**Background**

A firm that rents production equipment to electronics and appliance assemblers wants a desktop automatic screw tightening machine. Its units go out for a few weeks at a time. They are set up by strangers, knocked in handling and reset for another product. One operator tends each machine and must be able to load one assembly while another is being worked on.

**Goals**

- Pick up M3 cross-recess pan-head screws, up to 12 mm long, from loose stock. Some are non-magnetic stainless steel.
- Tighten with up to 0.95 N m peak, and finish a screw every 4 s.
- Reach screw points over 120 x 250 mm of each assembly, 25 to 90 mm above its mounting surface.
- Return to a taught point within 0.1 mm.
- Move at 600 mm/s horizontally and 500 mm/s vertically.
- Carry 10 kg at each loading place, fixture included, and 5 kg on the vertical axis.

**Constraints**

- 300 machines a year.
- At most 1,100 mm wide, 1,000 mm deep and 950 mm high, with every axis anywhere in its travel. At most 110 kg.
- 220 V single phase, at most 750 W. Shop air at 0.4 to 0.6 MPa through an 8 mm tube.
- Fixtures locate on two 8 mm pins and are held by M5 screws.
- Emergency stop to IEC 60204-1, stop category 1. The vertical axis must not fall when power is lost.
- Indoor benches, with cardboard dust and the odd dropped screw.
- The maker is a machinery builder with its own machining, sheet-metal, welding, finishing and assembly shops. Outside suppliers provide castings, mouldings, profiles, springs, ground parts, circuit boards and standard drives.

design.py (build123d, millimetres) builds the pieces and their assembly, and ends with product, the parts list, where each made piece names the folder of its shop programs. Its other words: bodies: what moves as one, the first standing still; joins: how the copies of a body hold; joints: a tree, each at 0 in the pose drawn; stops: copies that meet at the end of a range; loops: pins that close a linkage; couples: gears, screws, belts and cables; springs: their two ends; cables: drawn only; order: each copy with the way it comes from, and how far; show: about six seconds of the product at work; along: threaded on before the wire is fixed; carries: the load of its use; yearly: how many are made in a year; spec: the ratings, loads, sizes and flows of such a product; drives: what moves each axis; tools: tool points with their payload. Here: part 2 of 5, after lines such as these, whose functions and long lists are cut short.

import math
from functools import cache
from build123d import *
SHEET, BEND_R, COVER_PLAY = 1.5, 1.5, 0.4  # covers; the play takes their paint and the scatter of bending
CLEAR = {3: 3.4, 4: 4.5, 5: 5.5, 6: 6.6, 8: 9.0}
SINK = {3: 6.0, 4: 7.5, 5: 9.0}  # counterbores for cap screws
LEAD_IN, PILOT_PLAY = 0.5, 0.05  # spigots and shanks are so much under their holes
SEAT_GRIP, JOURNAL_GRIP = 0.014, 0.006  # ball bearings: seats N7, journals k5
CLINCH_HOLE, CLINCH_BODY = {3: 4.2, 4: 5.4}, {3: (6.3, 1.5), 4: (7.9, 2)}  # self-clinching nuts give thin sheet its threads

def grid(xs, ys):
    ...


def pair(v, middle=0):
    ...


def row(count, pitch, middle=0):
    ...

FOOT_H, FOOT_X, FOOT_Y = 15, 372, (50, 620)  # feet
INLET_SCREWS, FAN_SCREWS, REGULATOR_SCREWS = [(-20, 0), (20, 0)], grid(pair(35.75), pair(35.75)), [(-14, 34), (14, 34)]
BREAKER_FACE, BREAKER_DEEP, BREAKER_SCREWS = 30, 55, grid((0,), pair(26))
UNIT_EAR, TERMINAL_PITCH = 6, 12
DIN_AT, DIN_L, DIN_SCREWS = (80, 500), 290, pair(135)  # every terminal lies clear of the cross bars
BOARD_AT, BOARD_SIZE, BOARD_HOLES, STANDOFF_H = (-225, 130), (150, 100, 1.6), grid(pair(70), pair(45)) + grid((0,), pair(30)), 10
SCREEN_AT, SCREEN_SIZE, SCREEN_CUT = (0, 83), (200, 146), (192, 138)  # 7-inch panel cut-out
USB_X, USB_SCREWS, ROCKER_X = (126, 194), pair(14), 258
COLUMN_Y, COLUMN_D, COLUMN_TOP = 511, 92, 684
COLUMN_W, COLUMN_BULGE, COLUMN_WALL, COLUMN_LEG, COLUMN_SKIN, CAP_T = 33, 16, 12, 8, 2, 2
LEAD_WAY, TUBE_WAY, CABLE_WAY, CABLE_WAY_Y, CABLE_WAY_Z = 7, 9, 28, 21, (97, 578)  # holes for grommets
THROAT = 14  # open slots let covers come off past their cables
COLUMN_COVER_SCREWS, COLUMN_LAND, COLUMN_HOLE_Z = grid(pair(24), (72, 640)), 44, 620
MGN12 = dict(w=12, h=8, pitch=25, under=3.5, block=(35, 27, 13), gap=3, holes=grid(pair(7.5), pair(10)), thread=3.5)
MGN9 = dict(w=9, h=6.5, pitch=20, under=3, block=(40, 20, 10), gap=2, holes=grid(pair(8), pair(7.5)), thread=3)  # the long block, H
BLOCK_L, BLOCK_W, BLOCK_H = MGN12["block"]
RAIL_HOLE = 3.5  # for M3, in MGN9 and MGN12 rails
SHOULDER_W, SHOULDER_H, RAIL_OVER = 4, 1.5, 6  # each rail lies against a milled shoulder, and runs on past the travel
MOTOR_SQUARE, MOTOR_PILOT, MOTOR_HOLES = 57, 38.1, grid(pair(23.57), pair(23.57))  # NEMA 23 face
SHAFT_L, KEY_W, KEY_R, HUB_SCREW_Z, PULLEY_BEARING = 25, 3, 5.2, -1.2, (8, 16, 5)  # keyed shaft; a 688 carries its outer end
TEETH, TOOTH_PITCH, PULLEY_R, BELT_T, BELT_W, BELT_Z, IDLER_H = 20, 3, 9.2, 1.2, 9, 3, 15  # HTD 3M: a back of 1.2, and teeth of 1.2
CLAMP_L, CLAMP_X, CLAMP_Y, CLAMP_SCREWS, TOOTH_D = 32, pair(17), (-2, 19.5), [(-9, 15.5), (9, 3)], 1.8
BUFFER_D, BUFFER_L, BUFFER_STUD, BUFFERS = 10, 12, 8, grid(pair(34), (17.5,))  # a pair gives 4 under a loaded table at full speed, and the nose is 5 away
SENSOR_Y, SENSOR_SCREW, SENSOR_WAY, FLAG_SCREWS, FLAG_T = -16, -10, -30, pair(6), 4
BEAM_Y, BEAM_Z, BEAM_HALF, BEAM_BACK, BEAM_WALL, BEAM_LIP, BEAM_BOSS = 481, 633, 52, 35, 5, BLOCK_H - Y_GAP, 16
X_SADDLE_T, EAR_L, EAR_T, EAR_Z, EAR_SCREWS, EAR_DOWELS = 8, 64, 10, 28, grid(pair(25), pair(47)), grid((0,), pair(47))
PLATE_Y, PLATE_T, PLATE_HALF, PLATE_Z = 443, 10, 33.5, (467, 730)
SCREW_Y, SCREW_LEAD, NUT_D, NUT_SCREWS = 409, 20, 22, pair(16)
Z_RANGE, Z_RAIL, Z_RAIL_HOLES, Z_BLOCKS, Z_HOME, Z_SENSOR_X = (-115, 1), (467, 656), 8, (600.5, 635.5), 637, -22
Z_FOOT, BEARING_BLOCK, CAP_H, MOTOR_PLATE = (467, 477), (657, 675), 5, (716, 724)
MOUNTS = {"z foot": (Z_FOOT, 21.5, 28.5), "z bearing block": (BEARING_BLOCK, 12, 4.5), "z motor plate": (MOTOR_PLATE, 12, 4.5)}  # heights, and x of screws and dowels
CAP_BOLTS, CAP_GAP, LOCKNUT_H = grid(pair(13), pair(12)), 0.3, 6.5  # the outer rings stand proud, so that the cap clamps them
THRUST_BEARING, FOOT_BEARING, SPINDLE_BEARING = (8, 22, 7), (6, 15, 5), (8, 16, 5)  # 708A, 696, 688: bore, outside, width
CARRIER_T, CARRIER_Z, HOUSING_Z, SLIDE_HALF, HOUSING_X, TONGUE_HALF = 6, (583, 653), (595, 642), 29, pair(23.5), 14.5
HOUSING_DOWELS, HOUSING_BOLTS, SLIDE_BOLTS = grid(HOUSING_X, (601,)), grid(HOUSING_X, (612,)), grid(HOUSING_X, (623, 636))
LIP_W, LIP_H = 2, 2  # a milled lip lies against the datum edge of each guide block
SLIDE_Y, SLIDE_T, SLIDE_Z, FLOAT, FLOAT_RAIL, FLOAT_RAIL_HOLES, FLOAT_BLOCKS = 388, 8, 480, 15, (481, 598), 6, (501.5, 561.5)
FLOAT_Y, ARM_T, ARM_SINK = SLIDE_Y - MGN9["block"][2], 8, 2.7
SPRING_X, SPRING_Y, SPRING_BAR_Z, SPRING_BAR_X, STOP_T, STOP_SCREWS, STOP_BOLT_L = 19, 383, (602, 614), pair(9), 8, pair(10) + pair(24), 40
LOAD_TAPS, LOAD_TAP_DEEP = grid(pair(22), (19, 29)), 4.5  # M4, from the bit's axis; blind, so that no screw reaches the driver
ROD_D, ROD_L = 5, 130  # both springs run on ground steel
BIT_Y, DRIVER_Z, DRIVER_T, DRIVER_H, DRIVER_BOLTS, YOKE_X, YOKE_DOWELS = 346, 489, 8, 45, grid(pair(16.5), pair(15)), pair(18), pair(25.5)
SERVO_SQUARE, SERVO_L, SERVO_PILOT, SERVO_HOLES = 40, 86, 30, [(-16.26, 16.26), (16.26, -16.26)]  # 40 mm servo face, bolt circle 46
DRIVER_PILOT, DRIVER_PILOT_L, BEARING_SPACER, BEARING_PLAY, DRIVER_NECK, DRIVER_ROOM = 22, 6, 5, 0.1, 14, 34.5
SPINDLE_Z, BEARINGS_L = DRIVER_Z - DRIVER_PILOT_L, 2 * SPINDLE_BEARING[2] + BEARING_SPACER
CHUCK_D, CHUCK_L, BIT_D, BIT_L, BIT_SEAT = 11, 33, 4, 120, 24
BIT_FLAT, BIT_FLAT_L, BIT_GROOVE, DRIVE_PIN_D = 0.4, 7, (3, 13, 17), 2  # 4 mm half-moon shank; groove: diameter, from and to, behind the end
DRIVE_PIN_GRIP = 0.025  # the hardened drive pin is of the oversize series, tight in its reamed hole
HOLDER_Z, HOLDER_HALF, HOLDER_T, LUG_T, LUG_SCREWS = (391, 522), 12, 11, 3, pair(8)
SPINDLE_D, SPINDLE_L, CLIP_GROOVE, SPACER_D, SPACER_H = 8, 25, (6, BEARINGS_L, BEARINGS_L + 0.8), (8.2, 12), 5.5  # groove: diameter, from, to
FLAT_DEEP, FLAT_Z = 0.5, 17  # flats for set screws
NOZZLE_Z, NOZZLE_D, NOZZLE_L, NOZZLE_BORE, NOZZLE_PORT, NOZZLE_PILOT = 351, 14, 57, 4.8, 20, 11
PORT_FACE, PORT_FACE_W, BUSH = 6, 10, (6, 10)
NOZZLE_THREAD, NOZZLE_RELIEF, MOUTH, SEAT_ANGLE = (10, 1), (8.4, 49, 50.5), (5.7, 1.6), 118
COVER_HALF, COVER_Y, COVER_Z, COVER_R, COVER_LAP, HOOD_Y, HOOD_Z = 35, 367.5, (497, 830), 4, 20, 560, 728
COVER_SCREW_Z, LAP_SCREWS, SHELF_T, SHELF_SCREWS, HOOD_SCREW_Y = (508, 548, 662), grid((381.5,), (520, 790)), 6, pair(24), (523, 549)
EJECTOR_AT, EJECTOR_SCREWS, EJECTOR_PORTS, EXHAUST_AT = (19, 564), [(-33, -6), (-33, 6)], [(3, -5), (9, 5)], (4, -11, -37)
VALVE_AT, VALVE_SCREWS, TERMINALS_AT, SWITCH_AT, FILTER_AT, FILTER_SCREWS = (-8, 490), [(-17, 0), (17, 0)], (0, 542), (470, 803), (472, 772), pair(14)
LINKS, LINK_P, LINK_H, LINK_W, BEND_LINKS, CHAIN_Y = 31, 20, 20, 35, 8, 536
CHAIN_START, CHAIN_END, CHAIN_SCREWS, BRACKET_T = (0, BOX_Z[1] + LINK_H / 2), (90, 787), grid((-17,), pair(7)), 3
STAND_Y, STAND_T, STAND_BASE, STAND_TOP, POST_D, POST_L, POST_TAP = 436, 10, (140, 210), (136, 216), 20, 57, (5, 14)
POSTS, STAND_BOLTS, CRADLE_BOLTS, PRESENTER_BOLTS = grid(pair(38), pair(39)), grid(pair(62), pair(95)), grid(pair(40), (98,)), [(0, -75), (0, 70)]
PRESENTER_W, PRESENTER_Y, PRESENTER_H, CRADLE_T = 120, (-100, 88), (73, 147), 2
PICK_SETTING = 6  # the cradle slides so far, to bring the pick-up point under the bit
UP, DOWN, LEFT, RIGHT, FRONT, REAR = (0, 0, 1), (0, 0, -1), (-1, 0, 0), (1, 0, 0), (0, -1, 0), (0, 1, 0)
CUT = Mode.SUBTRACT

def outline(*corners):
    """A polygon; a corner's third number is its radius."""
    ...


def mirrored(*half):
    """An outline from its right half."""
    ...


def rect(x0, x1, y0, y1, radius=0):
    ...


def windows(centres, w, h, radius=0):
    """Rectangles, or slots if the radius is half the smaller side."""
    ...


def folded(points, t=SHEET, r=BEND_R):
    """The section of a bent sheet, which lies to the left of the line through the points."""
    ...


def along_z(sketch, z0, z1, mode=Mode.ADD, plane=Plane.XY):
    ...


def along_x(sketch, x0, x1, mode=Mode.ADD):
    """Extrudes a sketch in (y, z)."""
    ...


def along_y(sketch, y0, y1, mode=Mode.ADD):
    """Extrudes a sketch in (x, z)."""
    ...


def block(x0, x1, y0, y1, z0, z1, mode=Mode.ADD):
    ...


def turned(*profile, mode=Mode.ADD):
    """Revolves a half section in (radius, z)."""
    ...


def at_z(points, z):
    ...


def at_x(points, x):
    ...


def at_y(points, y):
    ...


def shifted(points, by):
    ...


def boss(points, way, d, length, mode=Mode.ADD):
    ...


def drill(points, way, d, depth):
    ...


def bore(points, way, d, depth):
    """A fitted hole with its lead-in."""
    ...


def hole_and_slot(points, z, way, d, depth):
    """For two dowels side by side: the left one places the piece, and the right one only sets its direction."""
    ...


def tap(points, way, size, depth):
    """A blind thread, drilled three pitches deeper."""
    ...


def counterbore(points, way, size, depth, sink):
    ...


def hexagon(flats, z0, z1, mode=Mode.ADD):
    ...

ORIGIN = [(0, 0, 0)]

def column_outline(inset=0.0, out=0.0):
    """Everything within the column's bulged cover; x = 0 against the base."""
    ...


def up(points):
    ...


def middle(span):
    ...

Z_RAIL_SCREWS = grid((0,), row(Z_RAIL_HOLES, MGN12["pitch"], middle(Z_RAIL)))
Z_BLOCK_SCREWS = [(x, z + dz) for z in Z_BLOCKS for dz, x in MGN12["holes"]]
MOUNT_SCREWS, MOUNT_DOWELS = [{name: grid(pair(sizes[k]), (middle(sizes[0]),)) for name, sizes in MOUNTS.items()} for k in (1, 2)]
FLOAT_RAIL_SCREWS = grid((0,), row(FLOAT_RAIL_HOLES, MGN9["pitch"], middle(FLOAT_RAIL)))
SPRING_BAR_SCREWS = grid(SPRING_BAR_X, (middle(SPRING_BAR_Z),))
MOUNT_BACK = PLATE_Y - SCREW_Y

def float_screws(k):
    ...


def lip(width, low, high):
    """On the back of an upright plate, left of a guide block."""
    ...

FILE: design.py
def make_z_plate():
    """z = 0 on its front; the rail lies against its rib."""
    (low, high), edge = [z - BEAM_Z for z in PLATE_Z], -MGN12["w"] / 2
    with BuildPart() as part:
        block(-PLATE_HALF, PLATE_HALF, low, high, -PLATE_T, 0)
        block(edge - SHOULDER_W, edge, Z_FOOT[1] - BEAM_Z, Z_RAIL[1] - BEAM_Z, 0, SHOULDER_H)
        counterbore(at_z(EAR_SCREWS, 0), DOWN, 5, PLATE_T, 5.5)
        counterbore(at_z(up(sum(MOUNT_SCREWS.values(), [])), -PLATE_T), UP, 4, PLATE_T, 4.5)
        for points in MOUNT_DOWELS.values():
            hole_and_slot(up(points), -PLATE_T, UP, 4, PLATE_T)
        bore(at_z(EAR_DOWELS[:1], -PLATE_T), UP, 4, PLATE_T)
        along_z(windows(EAR_DOWELS[1:], 4, 6, 2), -PLATE_T, 0, CUT)  # the saddle's upper dowel only sets the direction
        drill(at_z(up(Z_RAIL_SCREWS + [(Z_SENSOR_X, Z_HOME - SENSOR_SCREW)] + shifted(EJECTOR_SCREWS, EJECTOR_AT)), 0), DOWN, 3, PLATE_T)
        drill(at_z(up(shifted(EJECTOR_PORTS, EJECTOR_AT)), 0), DOWN, 7, PLATE_T)
        for x, way in ((-PLATE_HALF, RIGHT), (PLATE_HALF, LEFT)):
            tap([(x, z - BEAM_Z, -PLATE_T / 2) for z in COVER_SCREW_Z], way, 3, 8)
        tap([(x, high, -PLATE_T / 2) for x in SHELF_SCREWS], FRONT, 4, 9)
    return part.part


def mount(name, *half):
    """A plate that stands out from the Z plate round the ball screw, on two screws and two dowels."""
    (low, high), screw, dowel = MOUNTS[name]
    along_z(mirrored(*half), 0, high - low)
    tap([(x, MOUNT_BACK, (high - low) / 2) for x in pair(screw)], FRONT, 4, 9)
    bore([(x, MOUNT_BACK, (high - low) / 2) for x in pair(dowel)], FRONT, 4, 7)


def necked(half, front):
    """The rear corners leave a way for cables and tubes."""
    return (half, -front, 2), (half, MOUNT_BACK - 6), (18, MOUNT_BACK - 6, 3.5), (18, MOUNT_BACK)


def make_z_motor_plate():
    t = MOTOR_PLATE[1] - MOTOR_PLATE[0]
    with BuildPart() as part:
        mount("z motor plate", *necked(29, 29))
        bore([(0, 0, t)], DOWN, MOTOR_PILOT, t)
        drill(at_z(MOTOR_HOLES, 0), UP, CLEAR[4], t)
    return part.part


def make_z_bearing_block():
    t = BEARING_BLOCK[1] - BEARING_BLOCK[0]
    with BuildPart() as part:
        mount("z bearing block", *necked(26, 17))
        bore([(0, 0, t)], DOWN, THRUST_BEARING[1], 2 * THRUST_BEARING[2] - CAP_GAP)
        drill(ORIGIN, UP, 18, t)
        tap(at_z(CAP_BOLTS, t), DOWN, 3, 8)
    return part.part


def make_z_bearing_cap():
    with BuildPart() as part:
        along_z(windows([(0, 0)], 36, 34, 4), 0, CAP_H)
        drill(ORIGIN, UP, 18, CAP_H)
        drill(at_z(CAP_BOLTS, 0), UP, CLEAR[3], CAP_H)
    return part.part


def make_z_spacer():
    return make_ring(*SPACER_D, SPACER_H)


def make_z_foot():
    """The rail and the carrier's tongue pass between its legs; the bearing's outer ring slides in its seat."""
    t, notch = Z_FOOT[1] - Z_FOOT[0], TONGUE_HALF + 2.5
    with BuildPart() as part:
        mount("z foot", (33, -11, 2), (33, MOUNT_BACK), (notch, MOUNT_BACK), (notch, 12.5, 3.5))
        bore([(0, 0, t)], DOWN, FOOT_BEARING[1], FOOT_BEARING[2] + 1)
        drill(ORIGIN, UP, 12, t)
    return part.part


def make_z_carrier():
    """z = 0 on the blocks."""
    low, high, waist = [z - BEAM_Z for z in (*CARRIER_Z, HOUSING_Z[0])]
    with BuildPart() as part:
        along_z(mirrored((TONGUE_HALF, low, 2), (TONGUE_HALF, waist, 3.5), (SLIDE_HALF, waist, 2), (SLIDE_HALF, high, 2)), 0, CARRIER_T)
        lip(BLOCK_W, HOUSING_Z[0], CARRIER_Z[1] - 4)
        counterbore(at_z(up(Z_BLOCK_SCREWS + Z_FLAG_SCREWS), CARRIER_T), DOWN, 3, CARRIER_T, 3.2)
        drill(at_z(up(HOUSING_BOLTS), 0), UP, 4, CARRIER_T)
        hole_and_slot(up(HOUSING_DOWELS), CARRIER_T, DOWN, 4, CARRIER_T)
    return part.part


Z_FLAG = Z_HOME - 8
Z_FLAG_SCREWS = [(Z_SENSOR_X, Z_FLAG + dz) for dz in FLAG_SCREWS]
HOUSING_Y = (SLIDE_Y + SLIDE_T - SCREW_Y, PLATE_Y - BLOCK_H - CARRIER_T - SCREW_Y)


def make_nut_housing():
    """Origin on the ball screw's axis, under the nut's flange."""
    (front, back), h = HOUSING_Y, HOUSING_Z[1] - HOUSING_Z[0]
    with BuildPart() as part:
        block(-SLIDE_HALF, SLIDE_HALF, front, back, -h, 0)
        bore(ORIGIN, DOWN, NUT_D, h)
        tap(at_z(grid(NUT_SCREWS, (0,)), 0), DOWN, 4, 10)
        counterbore(at_y(shifted(HOUSING_BOLTS, (0, -HOUSING_Z[1])), front), REAR, 4, back - front, 8.5)
        bore(at_y(shifted(HOUSING_DOWELS, (0, -HOUSING_Z[1])), front), REAR, 4, back - front)
        tap(at_y(shifted(SLIDE_BOLTS, (0, -HOUSING_Z[1])), front), REAR, 4, 10)
    return part.part


def make_z_slide():
    """z = 0 on its front."""
    low, high = SLIDE_Z - BEAM_Z, HOUSING_Z[1] - BEAM_Z
    with BuildPart() as part:
        block(-SLIDE_HALF, SLIDE_HALF, low, high, -SLIDE_T, 0)
        counterbore(at_z(up(SLIDE_BOLTS), 0), DOWN, 4, SLIDE_T, 4.2)
        drill(at_z(up(FLOAT_RAIL_SCREWS), 0), DOWN, 3, SLIDE_T)
        drill(at_z(up(SPRING_BAR_SCREWS), 0), DOWN, 4, SLIDE_T)
        hole_and_slot(up(HOUSING_DOWELS), -SLIDE_T, UP, 4, SLIDE_T)
        tap([(x, low, -SLIDE_T / 2) for x in STOP_SCREWS], REAR, 3, 9)
    return part.part


# ---------------------------------------------------------------- floating driver and nozzle. Level pieces have their origin on the bit's axis
ARM_Y, SPRING_OFF, LUG_Z = FLOAT_Y - BIT_Y, SPRING_Y - BIT_Y, HOLDER_Z[1] + LUG_T
SPRING_BAR_FRONT = FLOAT_Y - ARM_T - SPRING_Y


def make_stop_plate():
    """The driver rests on the stop bolt in it, and a payload hangs from the threads under its legs; z = 0 on top."""
    back, gap = SLIDE_Y + SLIDE_T - BIT_Y, HOLDER_HALF + 2
    with BuildPart() as part:
        along_z(mirrored((gap, ARM_Y + 1, 3.5), (gap, 14, 2), (SLIDE_HALF, 14, 2), (SLIDE_HALF, back, 2)), -STOP_T, 0)
        drill([(x, back - SLIDE_T / 2, 0) for x in STOP_SCREWS], DOWN, CLEAR[3], STOP_T)
        drill([(SPRING_X, SPRING_OFF, 0)], DOWN, 4, STOP_T)
        tap(at_z(LOAD_TAPS, -STOP_T), UP, 4, LOAD_TAP_DEEP)
    return part.part


def make_spring_bar():
    """It holds both springs' guides, and the yoke stops against it; origin between the guides."""
    h, back = SPRING_BAR_Z[1] - SPRING_BAR_Z[0], SLIDE_Y - SPRING_Y
    with BuildPart() as part:
        block(-SLIDE_HALF, SLIDE_HALF, SPRING_BAR_FRONT, back, 0, h)
        drill([(SPRING_X, 0, 0)], UP, 4, h)
        bore([(-SPRING_X, 0, h)], DOWN, ROD_D, h)
        drill([(-SLIDE_HALF, 0, h / 2)], RIGHT, 3, SLIDE_HALF - SPRING_X)
        counterbore([(x, SPRING_BAR_FRONT, h / 2) for x in SPRING_BAR_X], REAR, 4, back - SPRING_BAR_FRONT, 4.5)
    return part.part


def make_driver_yoke():
    """It straddles the nozzle holder, whose float ends on the tab between its legs; z = 0 on its block."""
    foot, tab, top = [z - BEAM_Z for z in (DRIVER_Z, LUG_Z + FLOAT, SPRING_BAR_Z[0] - FLOAT)]
    leg = HOLDER_HALF + 1
    with BuildPart() as part:
        along_z(mirrored((4, tab), (4, tab + 4, 3.5), (leg, tab + 4, 3.5), (leg, foot), (SLIDE_HALF, foot), (SLIDE_HALF, top, 4)), 0, ARM_T)
        lip(MGN9["block"][1], *pair(15, FLOAT_BLOCKS[1]))
        counterbore(at_z(up(float_screws(1)), ARM_T), DOWN, 3, ARM_T, ARM_SINK)
        tap([(x, foot, ARM_T / 2) for x in YOKE_X], REAR, 4, 10)
        bore([(x, foot, ARM_T / 2) for x in YOKE_DOWELS], REAR, 3, 9)
    return part.part


def make_driver_plate():
    """z = 0 on top; it takes the housing's pilot, and keeps the lower bearing in."""
    gap, back, ear, yoke = HOLDER_HALF + 1, SLIDE_Y - BIT_Y - 0.5, ARM_Y - ARM_T - 4, ARM_Y - ARM_T / 2
    with BuildPart() as part:
        along_z(mirrored((24, -24, 2), (24, ear, 3.5), (SLIDE_HALF, ear, 1), (SLIDE_HALF, back, 2), (gap, back), (gap, ARM_Y - ARM_T - 2, 3.5)), -DRIVER_T, 0)
        bore(ORIGIN, DOWN, DRIVER_PILOT, DRIVER_PILOT_L)
        drill(ORIGIN, DOWN, DRIVER_NECK, DRIVER_T)
        counterbore(at_z(DRIVER_BOLTS + grid(YOKE_X, (yoke,)), -DRIVER_T), UP, 4, DRIVER_T, 4.2)
        hole_and_slot(grid(YOKE_DOWELS, (yoke,)), -DRIVER_T, UP, 3, DRIVER_T)
        drill([(-SPRING_X, SPRING_OFF, 0)], DOWN, ROD_D + 0.3, DRIVER_T)
    return part.part


def make_driver_housing():
    """Both bearings of the spindle and the servo's pilot lie in it; the window gives the key a way to the coupling."""
    with BuildPart() as part:
        along_z(rect(-22, 22, -21, 20.5, 1), 0, DRIVER_H)
        spigot(DRIVER_PILOT, BEARING_PLAY - DRIVER_PILOT_L)
        bore([(0, 0, DRIVER_H)], DOWN, SERVO_PILOT, DRIVER_ROOM)
        bore([(0, 0, BEARING_PLAY - DRIVER_PILOT_L)], UP, SPINDLE_BEARING[1], BEARINGS_L)
        drill(ORIGIN, UP, DRIVER_NECK, DRIVER_H)
        along_y(windows([(0, 24)], 11, 26, 5.5), -21, -12, CUT)
        tap(at_z(SERVO_HOLES, DRIVER_H), DOWN, 4, 10)
        tap(at_z(DRIVER_BOLTS, 0), UP, 4, 10)
    return part.part


BIT_SCREW_Z = BIT_SEAT - CHUCK_L - middle(BIT_GROOVE[1:])
DRIVE_PIN_AT = (-BIT_FLAT - (DRIVE_PIN_D + DRIVE_PIN_GRIP + PILOT_PLAY) / 2, BIT_SEAT - CHUCK_L - BIT_FLAT_L / 2)


def make_spindle():
    """z = 0 on the shoulder that takes the thrust. A cross pin in the socket drives a 4 mm half-moon bit; the set screw only keeps it in."""
    r, c, (groove, low, high) = CHUCK_D / 2, LEAD_IN, CLIP_GROOVE
    seat, tail = (SPINDLE_D + JOURNAL_GRIP) / 2, (SPINDLE_D - 0.02) / 2  # the bearings and the coupling slide over the tail
    with BuildPart() as part:
        turned((0, -CHUCK_L), (r - c, -CHUCK_L), (r, c - CHUCK_L), (r, -c), (r - c, 0), (seat, 0), (seat, low), (groove / 2, low), (groove / 2, high), (tail, high),
               (tail, SPINDLE_L - c), (tail - c, SPINDLE_L), (0, SPINDLE_L))
        block(-r, r, -r, FLAT_DEEP - SPINDLE_D / 2, FLAT_Z, SPINDLE_L, CUT)
        bore([(0, 0, -CHUCK_L)], UP, BIT_D, BIT_SEAT)
        drill([(0, 0, BIT_SCREW_Z)], FRONT, 3, r)
        drill(at_x([DRIVE_PIN_AT], r), LEFT, DRIVE_PIN_D, CHUCK_D)
    return part.part


def make_nozzle_holder():
    """z = 0 under its arm."""
    h, inner = HOLDER_Z[1] - HOLDER_Z[0], ARM_Y - ARM_T
    with BuildPart() as part:
        along_x(outline((-11, 0, 1), (ARM_Y, 0, 12), (ARM_Y, h), (inner, h), (inner, HOLDER_T, 8), (-11, HOLDER_T, 1)), -HOLDER_HALF, HOLDER_HALF)
        along_x(outline((ARM_Y, h - 40), (ARM_Y + LIP_H, h - 30), (ARM_Y + LIP_H, h), (ARM_Y, h)), -HOLDER_HALF, LIP_W - HOLDER_HALF)
        bore(ORIGIN, UP, NOZZLE_PILOT, HOLDER_T)
        counterbore(at_y(shifted(float_screws(0), (0, -HOLDER_Z[0])), inner), REAR, 3, ARM_T, ARM_SINK)
        tap([(x, ARM_Y - ARM_T / 2, h) for x in LUG_SCREWS], DOWN, 3, 6)
    return part.part


# The driver spring gives 23 to 35 N, and its float weighs 8 N; the nozzle spring gives 4 to 6 N
SPRINGS = {"driver": dict(wire=1, outer=7.5, active_coils=44, free_length=140, fitted_length=SPRING_BAR_Z[0] - DRIVER_Z),
           "nozzle": dict(wire=0.6, outer=7, active_coils=34, free_length=104, fitted_length=SPRING_BAR_Z[0] - LUG_Z)}


def spring(wire, outer, fitted_length, **_):
    with BuildPart() as part:
        boss(ORIGIN, UP, outer, fitted_length)
        drill(ORIGIN, UP, outer - 2 * wire, fitted_length)
    return part.part


def make_driver_spring():
    return spring(**SPRINGS["driver"])


def make_nozzle_spring():
    return spring(**SPRINGS["nozzle"])


def make_spring_lug():
    """Reaches behind the yoke to the nozzle's spring, and rests on the head of that spring's guide."""
    front, back = ARM_Y - ARM_T, SLIDE_Y - BIT_Y - 0.5
    with BuildPart() as part:
        along_z(outline((HOLDER_HALF, front, 1), (-HOLDER_HALF, front, 1), (-HOLDER_HALF, ARM_Y + 1, 1), (5.5, ARM_Y + 1, 1), (5.5, back, 1),
                        (24, back, 1), (24, ARM_Y + 0.5, 1), (HOLDER_HALF, ARM_Y + 0.5, 1)), 0, LUG_T)
        drill([(x, ARM_Y - ARM_T / 2, 0) for x in LUG_SCREWS], UP, CLEAR[3], LUG_T)
        drill([(SPRING_X, SPRING_OFF, 0)], UP, ROD_D + 0.3, LUG_T)
    return part.part


def make_nozzle():
    """z = 0 at its mouth, whose cone seats and seals the head of an M3 pan screw; a pilot and M10 x 1 at the top."""
    r, crest, c, (relief, low, high) = NOZZLE_D / 2, NOZZLE_THREAD[0] / 2, LEAD_IN, NOZZLE_RELIEF
    pilot, shoulder, (mouth, deep) = (NOZZLE_PILOT - 0.02) / 2, HOLDER_Z[0] - NOZZLE_Z, MOUTH
    with BuildPart() as part:
        turned((0, 0), (4 - c, 0), (4, c), (4, 13), (r - c, 13), (r, 13 + c), (r, shoulder), (pilot, shoulder), (pilot, low - c), (crest, low), (relief / 2, low),
               (relief / 2, high), (crest, high), (crest, NOZZLE_L - 0.8), (crest - 0.8, NOZZLE_L), (0, NOZZLE_L))
        turned((0, 0), (mouth / 2, 0), (mouth / 2, deep), (0, deep + mouth / 2 / math.tan(math.radians(SEAT_ANGLE / 2))), mode=CUT)
        drill(ORIGIN, UP, NOZZLE_BORE, NOZZLE_L)
        drill([(0, 0, NOZZLE_L)], DOWN, *BUSH)
        block(PORT_FACE, r, -r, r, *pair(PORT_FACE_W / 2, NOZZLE_PORT), CUT)  # the fitting's gasket seals on this flat
        drill([(0, 0, NOZZLE_PORT)], RIGHT, 5, r)  # M5 vacuum port
    return part.part


# ---------------------------------------------------------------- head cover; origin on the Z plate's front, at the bench's level
def make_z_cover():
    w, front, back, rear = COVER_HALF, COVER_Y - PLATE_Y, PLATE_T, HOOD_Y - PLATE_Y
    with BuildPart() as part:
        along_z(folded([(SHEET - w, front + COVER_LAP), (SHEET - w, front), (w, front), (w, rear)], r=COVER_R), *COVER_Z)
        drill(at_x(shifted(LAP_SCREWS, (-PLATE_Y, 0)), SHEET - w), RIGHT, CLINCH_HOLE[3], SHEET)
        block(-w, w, back, rear, COVER_Z[0], HOOD_Z, CUT)
        drill(at_x(COVER_SCREWS, w), LEFT, CLEAR[3], SHEET)
        along_x(windows([(CHAIN_Y - PLATE_Y, CHAIN_END[1])], 28, 18, 4), w - SHEET, w, CUT)
        block(w - SHEET, w, *pair(THROAT / 2, CHAIN_Y - PLATE_Y), HOOD_Z, CHAIN_END[1], CUT)  # behind the chain bracket
        along_x(windows([(SWITCH_AT[0] - PLATE_Y, SWITCH_AT[1])], 31, 31, 1), w - SHEET, w, CUT)
        drill([(w, FILTER_AT[0] - PLATE_Y + dy, FILTER_AT[1] - 15) for dy in FILTER_SCREWS], LEFT, CLINCH_HOLE[3], SHEET)
        drill([(w, FILTER_TUBE_Y - PLATE_Y, FILTER_AT[1])], LEFT, LEAD_WAY, SHEET)
    return part.part


COVER_SCREWS = grid((PLATE_T / 2,), COVER_SCREW_Z) + [(y - PLATE_Y, PLATE_Z[1] + SHELF_T / 2) for y in HOOD_SCREW_Y]
FILTER_TUBE_Y = FILTER_AT[0] + 38


def make_z_cover_side():
    """The service panel: the head is wired, piped and greased from this side."""
    (low, top), front, rear = COVER_Z, COVER_Y - PLATE_Y + COVER_R + SHEET, HOOD_Y - PLATE_Y
    with BuildPart() as part:
        along_x(outline((front, low), (PLATE_T, low), (PLATE_T, HOOD_Z), (rear, HOOD_Z), (rear, top), (front, top)), -COVER_HALF, SHEET - COVER_HALF)
        drill(at_x(COVER_SCREWS + shifted(LAP_SCREWS, (-PLATE_Y, 0)), -COVER_HALF), RIGHT, CLEAR[3], SHEET)
    return part.part


def make_z_cover_top():
    """Welded to the cover's front and right side."""
    w, front, rear, top = COVER_HALF - SHEET, COVER_Y + SHEET - PLATE_Y, HOOD_Y - PLATE_Y, COVER_Z[1]
    with BuildPart() as part:
        along_x(folded([(rear, HOOD_Z), (rear, top), (front, top)]), COVER_PLAY - w, w)
        block(-w, SHEET - w, front, front + COVER_LAP, HOOD_Z, top, CUT)
        fillet(part.edges().filter_by(Axis.Z).group_by(Axis.Y)[0], COVER_R)
    return part.part


def make_head_shelf():
    """The hood's floor; it lies on the Z plate's top edge."""
    rear = HOOD_Y - SHEET - 0.5 - PLATE_Y
    with BuildPart() as part:
        block(-PLATE_HALF, PLATE_HALF, 0, rear, 0, SHELF_T)
        drill([(x, PLATE_T / 2, 0) for x in SHELF_SCREWS], UP, CLEAR[4], SHELF_T)
        for x, y in (VALVE_AT, TERMINALS_AT):
            drill(at_z(shifted(VALVE_SCREWS, (x, y - PLATE_Y)), 0), UP, 3, SHELF_T)
        for x, way in ((-PLATE_HALF, RIGHT), (PLATE_HALF, LEFT)):
            tap([(x, y - PLATE_Y, SHELF_T / 2) for y in HOOD_SCREW_Y], way, 3, 8)
    return part.part


def make_chain_bracket():
    """Origin under the chain's end piece, against the hood."""
    drop, out = HOOD_Z - CHAIN_END[1] + LINK_H / 2, CHAIN_END[0] - COVER_HALF
    with BuildPart() as part:
        along_y(folded([(out - 11, 0), (0, 0), (0, drop)], BRACKET_T, BRACKET_T), -LINK_W / 2, LINK_W / 2)
        drill([(0, y - CHAIN_Y, drop + PLATE_Z[1] + SHELF_T / 2 - HOOD_Z) for y in HOOD_SCREW_Y], RIGHT, CLEAR[3], BRACKET_T)
        drill(at_z(shifted(CHAIN_SCREWS, (out, 0)), 0), DOWN, 3, BRACKET_T)
    return part.part


# ---------------------------------------------------------------- presenter stand
def make_stand_base():
    with BuildPart() as part:
        along_z(windows([(0, 0)], *STAND_BASE, 2), 0, STAND_T)
        along_z(windows(grid((0,), pair(STAND_BASE[1] / 2)), 7, 56, 3.5), 0, STAND_T, CUT)
        drill(at_z(STAND_BOLTS, 0), UP, CLEAR[5], STAND_T)
        counterbore(at_z(POSTS, 0), UP, 5, STAND_T, 5.5)
    return part.part


def make_stand_post():
    r, c = POST_D / 2, LEAD_IN
    with BuildPart() as part:
        turned((0, 0), (r - c, 0), (r, c), (r, POST_L - c), (r - c, POST_L), (0, POST_L))
        tap(ORIGIN, UP, *POST_TAP)
        tap([(0, 0, POST_L)], DOWN, *POST_TAP)
    return part.part


def make_stand_top():
    w, length = STAND_TOP
    with BuildPart() as part:
        along_z(windows([(0, 0)], w, length, 2), 0, STAND_T)
        counterbore(at_z(POSTS, STAND_T), DOWN, 5, STAND_T, 5.5)
        drill(at_z(PRESENTER_BOLTS, 0), UP, 8 + PICK_SETTING, STAND_T)  # room for the screw heads under the cradle
        drill(at_z(CRADLE_BOLTS, 0), UP, 4, STAND_T)
        tap(at_y(grid((-58, -46, 46, 58), (STAND_T / 2,)), -length / 2), REAR, 3, 6)  # spare threads
    return part.part


def make_presenter_cradle():
    """Its lips locate the presenter at the sides and the front."""
    w, (front, rear), t = PRESENTER_W / 2 + 0.5 + CRADLE_T, PRESENTER_Y, CRADLE_T
    with BuildPart() as part:
        along_z(rect(-55, 55, front + 8, rear + 20, 3), 0, t)
        along_y(folded([(-w, 27), (-w, 0), (w, 0), (w, 27)], t, t), front + 48, rear)
        along_x(folded([(front - 0.5 - t, 16), (front - 0.5 - t, 0), (front + 10, 0)], t, t), -21, 21)
        fillet(part.edges().filter_by(Axis.X).group_by(Axis.Z)[-1], 5)
        drill(at_z(PRESENTER_BOLTS, 0), UP, CLEAR[4], t)
        along_z(windows(CRADLE_BOLTS, CLEAR[4], CLEAR[4] + PICK_SETTING, CLEAR[4] / 2), 0, t, CUT)
    return part.part


def make_io_board():
    w, length, t = BOARD_SIZE
    with BuildPart() as part:
        along_z(windows([(0, 0)], w, length), 0, t)
        drill(at_z(BOARD_HOLES, 0), UP, 3.2, t)
    return part.part


# ---------------------------------------------------------------- bought: fasteners and bearings
@cache
def make_screw(name):
    """Screws by their standard's name; the shank points to -z."""
    standard, size = name.split()
    d, length = map(int, size[1:].split("x"))
    r, key = d / 2, {3: 2.5, 4: 3, 5: 4, 6: 5, 8: 6}[d]
    shank = [(0, -length), (r - 0.12 * d, -length), (r, 0.12 * d - length)]
    with BuildPart() as part:
        if standard == "ISO4762":
            head = {3: 5.5, 4: 7, 5: 8.5, 6: 10, 8: 13}[d] / 2
            turned(*shank, (r, 0), (head, 0), (head, 0.9 * d), (0.9 * head, d), (0, d))
            hexagon(key, 0.45 * d, d, CUT)
        elif standard == "ISO7380":
            turned(*shank, (r, 0), (0.95 * d, 0), (0.95 * d, 0.08 * d), (0.75 * d, 0.38 * d), (0.42 * d, 0.55 * d), (0, 0.55 * d))
            hexagon(0.62 * d, 0.2 * d, 0.55 * d, CUT)
        elif standard == "ISO10642":
            turned(*shank, (r, -0.62 * d), (1.12 * d, 0), (0, 0))
            hexagon(0.62 * d, -0.44 * d, 0, CUT)
        else:
            turned(*shank, (r, 0), (0, 0))
            hexagon(r, -1.5, 0, CUT)
    return part.part


def make_nut(d, flats, h):
    with BuildPart() as part:
        hexagon(flats, 0, h)
        drill(ORIGIN, UP, d, h)
    return part.part


def make_lock_nut(d, flats, h):
    with BuildPart() as part:
        hexagon(flats, 0, 0.8 * d)
        boss(ORIGIN, UP, 0.94 * flats, h)
        drill(ORIGIN, UP, d, h)
    return part.part


def make_clinch_nut(d):
    shank, (body, h) = CLINCH_HOLE[d], CLINCH_BODY[d]
    with BuildPart() as part:
        turned((d / 2, -0.9), (shank / 2, -0.9), (shank / 2, 0), (body / 2, 0), (body / 2, h), (d / 2, h))
    return part.part


def make_ring(inner, outer, h):
    with BuildPart() as part:
        turned((inner / 2, 0), (outer / 2, 0), (outer / 2, h), (inner / 2, h))
    return part.part


def make_inner_ring(d, outer, h):
    return make_ring(d, d + 0.32 * (outer - d), h)


def make_outer_ring(d, outer, h):
    return make_ring(d + 0.32 * (outer - d) + 0.5, outer, h)


@cache
def make_dowel(size, over=0):
    d, length = map(int, size.split("x"))
    r, c = (d + over) / 2, d / 10
    with BuildPart() as part:
        turned((0, 0), (r - c, 0), (r, c), (r, length - c), (r - c, length), (0, length))
    return part.part


def make_column_standoff():
    """Its stud points to -z."""
    h = COLUMN_LAND - COLUMN_SKIN - COLUMN_WALL
    with BuildPart() as part:
        hexagon(5, 0, h)
        boss(ORIGIN, DOWN, 3, 6)
        drill([(0, 0, h)], DOWN, 3, 8)
    return part.part


def make_shoulder_screw():
    """z = 0 under its head."""
    length = SPRING_BAR_Z[0] - HOLDER_Z[1]
    with BuildPart() as part:
        turned((0, -4), (4.5, -4), (4.5, 0), (ROD_D / 2, 0), (ROD_D / 2, length), (2, length), (2, length + 8), (0, length + 8))
        hexagon(2.5, -4, -2, CUT)
    return part.part


def make_spring_rod():
    r = (ROD_D - 0.01) / 2
    with BuildPart() as part:
        turned((0, -ROD_L), (r - LEAD_IN, -ROD_L), (r, LEAD_IN - ROD_L), (r, 0), (0, 0))
    return part.part


def make_stop_bolt():
    """z = 0 on its soft tip."""
    with BuildPart() as part:
        turned((0, 0), (1.5, 0), (1.5, -1), (2, -1), (2, -STOP_BOLT_L), (0, -STOP_BOLT_L))
        hexagon(7, -STOP_BOLT_L - 2.8, -STOP_BOLT_L)
    return part.part


def make_e_clip():
    with BuildPart() as part:
        turned((3, 0), (6, 0), (6, 0.7), (3, 0.7))
        along_z(outline((0, -2.65), (2, -2.65), (7, -3), (7, 3), (2, 2.65), (0, 2.65)), 0, 0.7, CUT)
    return part.part


def make_bit_bush():
    """It guides the bit, and its narrow gap is the vacuum's seal; z = 0 under its flange."""
    (outer, length), r = BUSH, BIT_D / 2 + 0.01
    seat = outer / 2 + 0.012
    with BuildPart() as part:
        turned((r, 1), (4, 1), (4, 0), (seat, 0), (seat, 0.3 - length), (seat - 0.3, -length), (r + 0.4, -length), (r, 0.4 - length))
    return part.part


def make_pad():
    with BuildPart() as part:
        turned((0, 0), (5, 0), (4.2, -3), (0, -3))
    return part.part


def make_foot():
    with BuildPart() as part:
        turned((0, 0), (17, 0, 2), (20, FOOT_H), (4, FOOT_H), (4, FOOT_H + 8), (0, FOOT_H + 8))
    return part.part


def make_grommet(hole):  # its second lip, which catches behind the wall, is left off
    """Its flange lies on z = 0."""
    r, length = hole / 2, 8 if hole > 20 else 6
    with BuildPart() as part:
        turned((r - 1, -length), (r, -length), (r, 0), (r + 1.5, 0), (r + 1.5, 1), (r - 1, 1))
    return part.part


def make_earth_lug():
    with BuildPart() as part:
        boss(ORIGIN, UP, 8, 0.8)
        block(0, 12, -2, 2, 0, 0.8)
        boss([(8, 0, 2.4)], RIGHT, 4.4, 8)
        drill(ORIGIN, UP, 4.3, 0.8)
    return part.part


def make_buffer():
    """Its stud points to -z."""
    with BuildPart() as part:
        boss(ORIGIN, UP, BUFFER_D, BUFFER_L)
        boss(ORIGIN, DOWN, 4, BUFFER_STUD)
    return part.part


# ---------------------------------------------------------------- bought: guides and drives
def rail_section(size, play=0.0):
    w, h = size["w"] / 2 + play, size["h"] + play
    return mirrored((w, 0), (w, h - 3), (w - 1, h - 2), (w, h - 1), (w, h))


def make_rail(size, length, holes):
    with BuildPart() as part:
        along_x(rail_section(size), -length / 2, length / 2)
        mouths = at_z(grid(row(holes, size["pitch"]), (0,)), size["h"])
        drill(mouths, DOWN, RAIL_HOLE, size["h"])
        drill(mouths, DOWN, SINK[3], size["h"] - size["under"])
    return part.part


def make_guide_block(size):
    length, w, h = size["block"]
    with BuildPart() as part:
        block(-length / 2, length / 2, -w / 2, w / 2, size["gap"], h - 0.5)  # with end caps and wipers
        block(4 - length / 2, length / 2 - 4, -w / 2, w / 2, size["gap"], h)
        along_x(rail_section(size, 0.05), -length / 2, length / 2, CUT)
        tap(at_z(size["holes"], h), DOWN, 3, size["thread"])
    return part.part


def spigot(d, length):
    """A pilot on z = 0 with its lead-in; it points down if the length is negative."""
    r = (d - PILOT_PLAY) / 2
    turned((0, 0), (r, 0), (r, length - math.copysign(LEAD_IN, length)), (r - LEAD_IN, length), (0, length))


def stepper_sockets(length, brake=0):
    """The mouths of the power and the encoder socket, which face -x."""
    return [(-MOTOR_SQUARE / 2 - 4, 0, 13 - length), (-MOTOR_SQUARE / 2 - 1, 0, -length - brake - 9)]

def make_stepper(length, brake=0):
    """Face at z = 0, with the encoder and any brake behind."""
    s = MOTOR_SQUARE / 2
    with BuildPart() as part:
        along_z(rect(-s, s, -s, s, 4), -7, 0)
        along_z(mirrored((s - 9, -s), (s, 9 - s), (s, s - 9), (s - 9, s)), -length, -7)
        if brake:
            boss([(0, 0, -length)], DOWN, 52, brake)
        along_z(rect(3 - s, s - 3, 3 - s, s - 3, 8), -length - brake - 18, -length - brake)
        spigot(MOTOR_PILOT, 1.6)
        for x, _, z in stepper_sockets(length, brake):
            block(x, x + 5, -9, 9, z - 5, z + 5)
            block(x, x + 1, -7.5, 7.5, z - 3.5, z + 3.5, CUT)
            block(x, x + 5, -2, 2, z + 5, z + 6.5)  # latch and key
        drill([(0, 0, 1.6)], DOWN, 8.1, 30)
        drill(at_z(MOTOR_HOLES, 0), DOWN, 4, 7)
    return part.part


def make_motor_shaft(length):
    with BuildPart() as part:
        turned((0, -28), (4, -28), (4, length - LEAD_IN), (4 - LEAD_IN, length), (0, length))
        block(-4, 4, -4, -3.5, 2, length, CUT)
    return part.part


def make_keyed_shaft():
    r = (PULLEY_BEARING[0] - 0.01) / 2
    with BuildPart() as part:
        turned((0, -28), (r, -28), (r, SHAFT_L - LEAD_IN), (r - LEAD_IN, SHAFT_L), (0, SHAFT_L))
        along_y(windows([(0, 10)], KEY_W, 16), -KEY_R, 0)
    return part.part


def toothed_wheel():
    low, high = BELT_Z - 0.5, BELT_Z + BELT_W + 0.5
    boss([(0, 0, low)], UP, 2 * PULLEY_R, high - low)
    with Locations((0, 0, (low + high) / 2)), PolarLocations(PULLEY_R - 0.3, TEETH, 180 / TEETH):
        Cylinder(TOOTH_D / 2, high - low, mode=CUT)
    boss([(0, 0, low - 1), (0, 0, high)], UP, 25, 1)


def make_pulley():
    with BuildPart() as part:
        toothed_wheel()
        boss([(0, 0, -4)], UP, 20, 6)
        drill([(0, 0, -4)], UP, 8, 20)
        block(*pair(KEY_W / 2), -KEY_R - 0.2, 0, -4, 16, CUT)
        drill([(0, 0, HUB_SCREW_Z)], FRONT, 3, 10)
    return part.part


def make_idler():
    with BuildPart() as part:
        toothed_wheel()
        drill(ORIGIN, UP, 8.1, 20)
    return part.part


def make_belt(axis):  # its teeth and its two ends are left off
    span, centre = axis["motor"] - axis["idler"], [((axis["motor"] + axis["idler"]) / 2, 0)]
    with BuildPart() as part:
        for r, mode in ((PULLEY_R + BELT_T, Mode.ADD), (PULLEY_R, CUT)):
            along_z(windows(centre, span + 2 * r, 2 * r, r), BELT_Z, BELT_Z + BELT_W, mode)
    return part.part


def make_home_sensor():
    """It senses upward at x = 0; its lead leaves at -x."""
    with BuildPart() as part:
        block(-18, 5, -4, 4, 0, 7.5)
        counterbore([(SENSOR_SCREW, 0, 7.5)], DOWN, 3, 7.5, 4)
    return part.part


def make_ball_screw():  # ball track left off
    """z = 0 on the shoulder under the fixed bearings; M8 x 1 for the locknut."""
    low, c, foot = Z_FOOT[1] - BEARING_Z, LEAD_IN, (FOOT_BEARING[0] + JOURNAL_GRIP) / 2
    with BuildPart() as part:
        turned((0, low - 6), (3 - c, low - 6), (foot, low - 6 + c), (foot, low), (4.2, low), (4.2, low + 2), (6, low + 2), (6, 0), (4, 0), (4, 26 - c), (4 - c, 26),
               (3, 26), (3, 38 - c), (3 - c, 38), (0, 38))
        block(-3, 3, -3, FLAT_DEEP - 3, 28, 38, CUT)
    return part.part


def make_screw_locknut():
    with BuildPart() as part:
        along_z(windows([(0, 0)], 14, 14, 1), 0, LOCKNUT_H)
        drill(ORIGIN, UP, 8, LOCKNUT_H)
        drill([(0, -7, LOCKNUT_H / 2)], REAR, 1.5, 1.5)  # socket of its locking screw
    return part.part


def make_ball_nut():
    with BuildPart() as part:
        spigot(NUT_D, -32)
        boss(ORIGIN, UP, 41, 8)
        block(-21, 21, -12, 12, -32, 8, Mode.INTERSECT)
        drill([(0, 0, 8)], DOWN, 12.1, 40)
        drill(at_z(grid(NUT_SCREWS, (0,)), 0), UP, CLEAR[4], 8)
    return part.part


COUPLING_SCREWS = (5, 20)


def make_coupling(lower):
    with BuildPart() as part:
        turned((0, 0), (9.5, 0), (9.5, 9), (8.5, 9), (8.5, 16), (9.5, 16), (9.5, 25), (0, 25))
        drill(ORIGIN, UP, lower, 12)
        drill([(0, 0, 12)], UP, 8, 13)
        drill([(0, 0, z) for z in COUPLING_SCREWS], FRONT, 3, 10)
    return part.part


SERVO_PLUGS = [(6, 52, 18), (-6, 80, 9)]  # place and height


def make_servo():
    """Face at z = 0 and body above it; power and encoder plugs on its right."""
    s = SERVO_SQUARE / 2
    with BuildPart() as part:
        along_z(rect(-s, s, -s, s, 2), 0, SERVO_L)
        along_z(windows(SERVO_HOLES, 9, 9, 3), 5, SERVO_L, CUT)
        along_z(windows([(0, 0)], 60, 60) - windows([(0, 0)], 39, 39, 2), SERVO_L - 19, SERVO_L - 18, CUT)
        for y, z, h in SERVO_PLUGS:
            along_x(windows([(y, z)], 14, h, 2), s, s + 12)
        spigot(SERVO_PILOT, -2.5)
        drill([(0, 0, -2.5)], UP, 8.1, 31)
        drill(at_z(SERVO_HOLES, 0), UP, CLEAR[4], 5)
    return part.part


def make_bit():
    """A PH1 cross tip at z = 0, and a half-moon end with its groove."""
    r, (groove, near, far) = (BIT_D - PILOT_PLAY) / 2, BIT_GROOVE
    with BuildPart() as part:
        turned((0, 0), (0.5, 0), (r, 3), (r, BIT_L - far), (groove / 2, BIT_L - far + 0.5), (groove / 2, BIT_L - near - 0.5), (r, BIT_L - near),
               (r, BIT_L - LEAD_IN), (r - LEAD_IN, BIT_L), (0, BIT_L))
        along_z(windows(grid(pair(1.9), pair(1.9)), 3, 3), 0, 4.5, CUT)
        block(-2, 2, -2, -BIT_FLAT, BIT_L - BIT_FLAT_L, BIT_L, CUT)
    return part.part


# ---------------------------------------------------------------- bought: cable chain
def chain_eye(play=0):
    """The outer cheeks round a pivot at the origin."""
    with BuildSketch() as cheek:
        Circle(LINK_H / 2 - 0.1)
        Rectangle(13, LINK_H, align=(Align.MIN, Align.CENTER))
        with Locations((LINK_P, 0)):
            Circle(LINK_H / 2 + 0.2, mode=CUT)
        if play:
            SlotCenterToCenter(2 * play, 6.2, mode=CUT)
        else:
            Circle(3.1, mode=CUT)
    for y in (-LINK_W / 2, LINK_W / 2 - 2.4):
        along_y(cheek.sketch, y, y + 2.4)


def chain_pin(x):
    """The inner cheeks and their pins at x."""
    with BuildSketch() as cheek:
        with Locations((x, 0)):
            Circle(LINK_H / 2 - 0.1)
            Rectangle(13, LINK_H, align=(Align.MAX, Align.CENTER))
        with Locations((x - LINK_P, 0)):
            Circle(LINK_H / 2 + 0.2, mode=CUT)
    for side in (-1, 1):
        along_y(cheek.sketch, *sorted((side * 12.5, side * 14.9)))
        boss([(x, side * 14.9, 0)], (0, side, 0), 6, 2.4)


def make_chain_link():
    """Its closed side, -z, is the outside of the loop."""
    h, w = LINK_H / 2, LINK_W / 2
    with BuildPart() as part:
        chain_eye()
        chain_pin(LINK_P)
        along_x(windows(grid((0,), pair(h - 1.25)), 2 * w, 2.5), 8, 12)
        block(0.7, LINK_P - 0.7, -12.3, 12.3, -h, 2.5 - h)
    return part.part


def chain_foot(x1):
    block(-25, x1, -LINK_W / 2, LINK_W / 2, -LINK_H / 2, 1.5 - LINK_H / 2)
    drill(at_z(CHAIN_SCREWS, -LINK_H / 2), UP, CLEAR[3], 1.5)


def make_chain_fixed_end():
    with BuildPart() as part:
        chain_pin(0)
        along_z(windows(grid((-17,), pair(13.7)), 16, 2.4), -LINK_H / 2, LINK_H / 2)
        chain_foot(-9)
    return part.part


def make_chain_moving_end():
    """Its eyes are oblong, so that the chain finds its own length."""
    with BuildPart() as eyes:
        chain_eye(play=1.5)
    with BuildPart() as part:
        add(mirror(eyes.part, Plane.YZ))
        along_z(windows(grid((-16.5,), pair(LINK_W / 2 - 1.2)), 17, 2.4), -LINK_H / 2, -4.5)
        along_z(windows(grid((-18,), pair(LINK_W / 2 - 1.2)), 14, 2.4), -LINK_H / 2, LINK_H / 2)
        chain_foot(-12)
    return part.part


def make_cable_tie():
    with BuildPart() as part:
        along_z(column_outline(out=1.3), 0, 4.8)
        block(15, 22, COLUMN_D / 2, COLUMN_D / 2 + 6, -1, 5.8)
        along_z(column_outline(), -1, 5.8, CUT)
    return part.part


# ---------------------------------------------------------------- bought: controls, with the panel's outer face at z = 0
def make_screen():
    (w, h), (cw, ch) = SCREEN_SIZE, SCREEN_CUT
    with BuildPart() as part:
        along_z(windows([(0, 0)], w, h, 3), 0, 6)
        chamfer(part.edges().group_by(Axis.Z)[-1], 2)
        along_z(windows([(0, 0)], cw - 1, ch - 1, 2), -30, 0)
        along_z(windows([(0, 2)], 160, 96), 2, 6, CUT)
        along_z(windows([(0, 2)], 166, 102, 1), 5, 6, CUT)
        drill(at_z(grid((86,), row(3, 11, 6)), 6), DOWN, 3, 0.5)  # status lamps
        along_z(windows(SCREEN_CLAMPS, 12, 8), -14, -10, CUT)
    return part.part


SCREEN_CLAMPS = [(x, y) for x, y in grid(pair((SCREEN_CUT[0] - 1) / 2), pair(40))]


def make_screen_glass():
    with BuildPart() as part:
        along_z(windows([(0, 2)], 159.6, 95.6), 2, 3.5)
    return part.part


def make_screen_clamp():
    """Hooks into the screen's side; its jack screw bears on the panel."""
    with BuildPart() as part:
        block(-5.8, 11, -3.9, 3.9, -13.9, -10)
        boss([(6.5, 0, -22)], UP, 4, 22 - SHEET)
    return part.part


def switch_body(depth):
    boss(ORIGIN, DOWN, 22, 14)  # M22 x 1
    boss([(0, 0, -14)], DOWN, 20, depth - 14)
    along_z(windows(grid(pair(5), (0,)), 1, 3), -depth - 5, -depth)


def make_button():
    with BuildPart() as part:
        turned((0, 0), (15, 0), (15, 4), (13.5, 9, 2), (11.2, 9), (11.2, 4), (0, 4))
        switch_body(32)
    return part.part


def make_button_cap():
    with BuildPart() as part:
        turned((0, 4), (11, 4), (11, 10, 1.5), (0, 10))
    return part.part


def make_stop_switch():
    with BuildPart() as part:
        turned((0, 0), (17, 0), (17, 7, 2), (12, 7), (12, 14), (0, 14))
        switch_body(42)
    return part.part


def make_stop_knob():
    with BuildPart() as part:
        turned((0, 14), (14, 14), (20, 17), (20, 28, 3), (12, 30, 20), (0, 30))
    return part.part


def make_usb_socket():
    """Behind the panel, whose inner face is z = 0."""
    with BuildPart() as part:
        along_z(windows([(0, 0)], 36, 11, 5.5), -8, 0)
        along_z(windows([(0, 0)], 18, 11, 2), -26, -8)
        block(-7.2, 7.2, -3.6, 3.6, 0, SHEET)
        block(-6.25, 6.25, -2.55, 2.55, -8, SHEET, CUT)
        block(-5.5, 5.5, 0, 1.8, -8, 0.5)
        drill(at_z(grid(USB_SCREWS, (0,)), 0), DOWN, 3, 7)
    return part.part


def make_rocker():
    with BuildPart() as part:
        block(-10.5, 10.5, -7.5, 7.5, 0, 2)
        block(-9.5, 9.5, -6.35, 6.35, -11, 0)
        along_y(outline((-8.3, 2), (8.3, 2), (8.3, 5.1), (0, 3.2), (-8.3, 3)), -5, 5)
        along_z(windows(grid(pair(3.5), (0,)), 0.8, 4.8), -17, -11)
        along_y(mirrored((9.5, -6), (10.1, -2.2), (10.1, -SHEET - 0.05), (9.5, -SHEET - 0.05)), -2.5, 2.5)  # snap wings
    return part.part


# ---------------------------------------------------------------- bought: electrics and air
def make_unit(length, width, height):
    """A case with two ears, cooling slots and a row of terminals along its front."""
    with BuildPart() as part:
        along_z(windows([(0, 0)], length + 4 * UNIT_EAR, width), 0, 2)
        block(-length / 2, length / 2, 16 - width / 2, width / 2, 0, height)
        block(2 - length / 2, length / 2 - 2, -width / 2, 16 - width / 2, 0, 20)
        drill([(x, 8 - width / 2, 20) for x in terminal_row(length)], DOWN, 7, 2)
        along_z(windows(grid(row(int(length / 14), 10), (8,)), 4, width / 2), height - 1.5, height, CUT)
        drill(at_z(grid(pair(length / 2 + UNIT_EAR), (0,)), 0), UP, CLEAR[4], 2)
    return part.part


def terminal_row(length):
    return row(int(length / TERMINAL_PITCH) - 1, TERMINAL_PITCH)


def make_din_rail():  # EN 60715, 35 x 7.5
    with BuildPart() as part:
        along_x(mirrored((13.5, 0), (13.5, 6.5), (17.5, 6.5), (17.5, 7.5), (12.5, 7.5), (12.5, 1)), -DIN_L / 2, DIN_L / 2)
        drill(at_z(grid(DIN_SCREWS, (0,)), 0), UP, CLEAR[4], 1)
    return part.part


def make_din_unit(width, height):
    """Terminals on both shoulders; it clips over the rail."""
    with BuildPart() as part:
        along_x(mirrored((17.5, 7.5), (17.5, 6.5), (16.5, 6.5), (16.5, 4), (41, 4), (41, height - 16), (22, height - 16), (22, height)), -width / 2, width / 2)
        drill(at_z(grid(din_terminals(width), pair(32)), height - 16), DOWN, 7, 2)
    return part.part


def din_terminals(width):
    return row(int(width / 11), 11)


def make_breaker():
    """z = 0 against the panel's inner face; lever and test button stand through the window."""
    with BuildPart() as part:
        along_z(windows([(0, 0)], 38, 64, 2), -BREAKER_DEEP, 0)
        along_z(windows([(0, 0)], BREAKER_FACE, BREAKER_FACE, 1), 0, 3)
        along_z(windows([(0, 5)], 20, 6, 1), 3, 14)
        boss([(0, -8, 3)], UP, 7, 2)
        drill(at_z(BREAKER_SCREWS, 0), DOWN, 3, 6)
    return part.part


def make_inlet():
    with BuildPart() as part:
        along_z(windows([(0, 0)], 50, 56, 4), 0, 2.5)
        along_z(windows([(0, 0)], 28, 47.5, 2), -55, 0)
        along_z(mirrored((8, 20), (12, 15), (12, 3)), -14, 2.5, CUT)
        along_z(windows([(-7, 9), (7, 9), (0, 13)], 2, 4), -14, -2)
        along_z(windows([(0, -12)], 24, 12), 2, 2.5, CUT)  # fuse drawer
        drill(at_z(INLET_SCREWS, 0), UP, CLEAR[3], 2.5)
    return part.part


def make_fan():
    with BuildPart() as part:
        along_z(windows([(0, 0)], 80, 80, 4), -25, 0)
        drill(ORIGIN, DOWN, 76, 25)
        boss([(0, 0, -1)], DOWN, 32, 22)
        with Locations((0, 0, -12)), PolarLocations(25, 7):
            Box(23, 20, 1.2, rotation=(40, 0, 0))
        along_z(windows([(0, 0)], 78, 3) + windows([(0, 0)], 3, 78), -3, -1)
        drill(at_z(FAN_SCREWS, 0), DOWN, CLEAR[4], 25)
    return part.part


def make_regulator():
    """Filter, regulator and gauge on a bracket; y is up."""
    with BuildPart() as part:
        block(-20, 20, -10, 40, 0, 2)
        block(-20, 20, -10, 24, 2, 40)
        boss([(0, -10, 21)], FRONT, 32, 55)
        boss([(0, 24, 24)], REAR, 20, 22)
        boss([(0, 7, 40)], UP, 36, 12)
        boss([(-30, 7, 22)], RIGHT, 14, 58)  # 8 mm inlet, 6 mm outlet
        drill([(-30, 7, 22)], RIGHT, 8, 9)
        drill(at_z(REGULATOR_SCREWS, 0), UP, CLEAR[3], 2)
    return part.part


def make_valve():
    with BuildPart() as part:
        block(-21, 21, -8, 8, 0, 3)
        block(-11, 11, -20, 14, 0, 24)
        along_z(windows([(0, 24)], 20, 20, 3), 2, 22)  # coil
        boss([(0, -12, 24), (0, 4, 24)], UP, 10, 8)
        drill(at_z(VALVE_SCREWS, 0), UP, CLEAR[3], 3)
    return part.part


HEAD_PORTS = {**{name: (x, -6) for name, x in zip(("z home", "valve", "brake", "switch"), row(4, 6))}, "trunk": (0, 6)}


def make_head_terminals():
    """A keyed socket for each part of the head, and one for the six cores that they share out."""
    with BuildPart() as part:
        block(-21, 21, -8, 8, 0, 3)
        block(-13, 13, -11, 11, 0, 14)
        drill(at_z(HEAD_PORTS.values(), 14), DOWN, 5.2, 2)
        drill(at_z(VALVE_SCREWS, 0), UP, CLEAR[3], 3)
    return part.part


def make_ejector():
    """z = 0 against the Z plate's back; y is up."""
    with BuildPart() as part:
        block(-38, 13, -11, 11, -3, 0)
        block(-12, 13, -11, 11, -46, 0)
        drill(at_z(EJECTOR_PORTS, 0), DOWN, 4, 10)
        drill([EXHAUST_AT], REAR, 9.7, 8)  # G 1/8
        drill(at_z(EJECTOR_SCREWS, 0), DOWN, CLEAR[3], 3)
    return part.part


def make_silencer():
    with BuildPart() as part:
        turned((0, 7), (4.85, 7), (4.85, 0), (8.5, 0), (8.5, -50, 2), (0, -50))
        for z in (-20, -38):
            with Locations((0, 0, z)), PolarLocations(8.5, 6):
                Box(2.4, 4.5, 14, mode=CUT)
    return part.part


def make_vacuum_switch():
    with BuildPart() as part:
        along_z(windows([(0, 0)], 36, 36, 2), 0, 2)
        along_z(windows([(0, 0)], 30.6, 30.6, 1), -24, 0)
        along_z(windows([(0, 5)], 26, 14), 1.4, 2, CUT)
        boss([(0, 0, -24)], DOWN, 9, 6)
        along_y(mirrored((15.3, -9), (16, -2.4), (16, -SHEET - 0.05), (15.3, -SHEET - 0.05)), -4, 4)  # snap wings
    return part.part


def make_vacuum_filter():
    """Along x, on a foot that hangs below it."""
    with BuildPart() as part:
        boss([(-20, 0, 13)], RIGHT, 19, 40)
        boss([(-21, 0, 13), (14, 0, 13)], RIGHT, 21, 7)
        boss([(-26, 0, 13)], RIGHT, 10, 52)
        block(-19, 19, -20, 5, 0, 2)
        block(-5, 5, -5, 5, 2, 6)
        drill(at_z(grid(FILTER_SCREWS, (-15,)), 0), UP, CLEAR[3], 2)
    return part.part


def make_fitting():
    with BuildPart() as part:
        hexagon(8, 0, 6)
        turned((0, -3), (2.5, -3), (2.5, 0), (3.8, 0), (3.8, 11), (4.6, 11), (4.6, 13), (0, 13))
        drill([(0, 0, 13)], DOWN, 4, 8)
        drill([(0, 0, 13)], DOWN, 2.2, 16)
    return part.part


# ---------------------------------------------------------------- bought: screw presenter, z = 0 under its feet
PRESENTER_STEP = PRESENTER_Y[0] + 74
PICK_Y = BIT_Y - STAND_Y


def presenter_side_view():
    (front, rear), (low, high) = PRESENTER_Y, PRESENTER_H
    return outline((front, 4), (rear, 4), (rear, high, 7), (PRESENTER_STEP, high, 7), (PRESENTER_STEP, low), (front, low))


def make_presenter():
    w, (front, rear), (low, high) = PRESENTER_W / 2 - SHEET, PRESENTER_Y, PRESENTER_H
    with BuildPart() as part:
        along_x(presenter_side_view(), -w, w)
        boss(at_z(grid(pair(46), (front + 16, rear - 14)) + PRESENTER_BOLTS, 0), UP, 14, 4)
        drill(at_z(PRESENTER_BOLTS, 0), UP, 4, 10)
        block(-16, 16, front, front + 7, low - 28, low, CUT)
        boss([(0, PICK_Y + 15, low)], UP, 38, 4)  # separating disc
        with Locations((0, PICK_Y + 15, low + 2)), PolarLocations(17, 4, -90):
            Box(7, 3.2, 4, mode=CUT)
        along_z(windows(grid(pair(2.8), (PRESENTER_STEP - 15,)), 2.4, 30), low, low + 4)  # rail
        along_x(outline((PRESENTER_STEP - 28, low), (PRESENTER_STEP, low), (PRESENTER_STEP, low + 24), (PRESENTER_STEP - 12, low + 24), (PRESENTER_STEP - 28, low + 12)), 12, 26)
        along_z(windows([(0, 35)], 100, 84, 4), high, high + 2)  # hopper lid
        boss([(44, 35, high + 2)], UP, 8, 4)
        boss(at_y(grid(row(3, 27), (22,)), front), FRONT, 7, 0.4)
        drill(at_y(grid(row(3, 27), (22,)), front - 1), REAR, 3, 2.5)
    return part.part
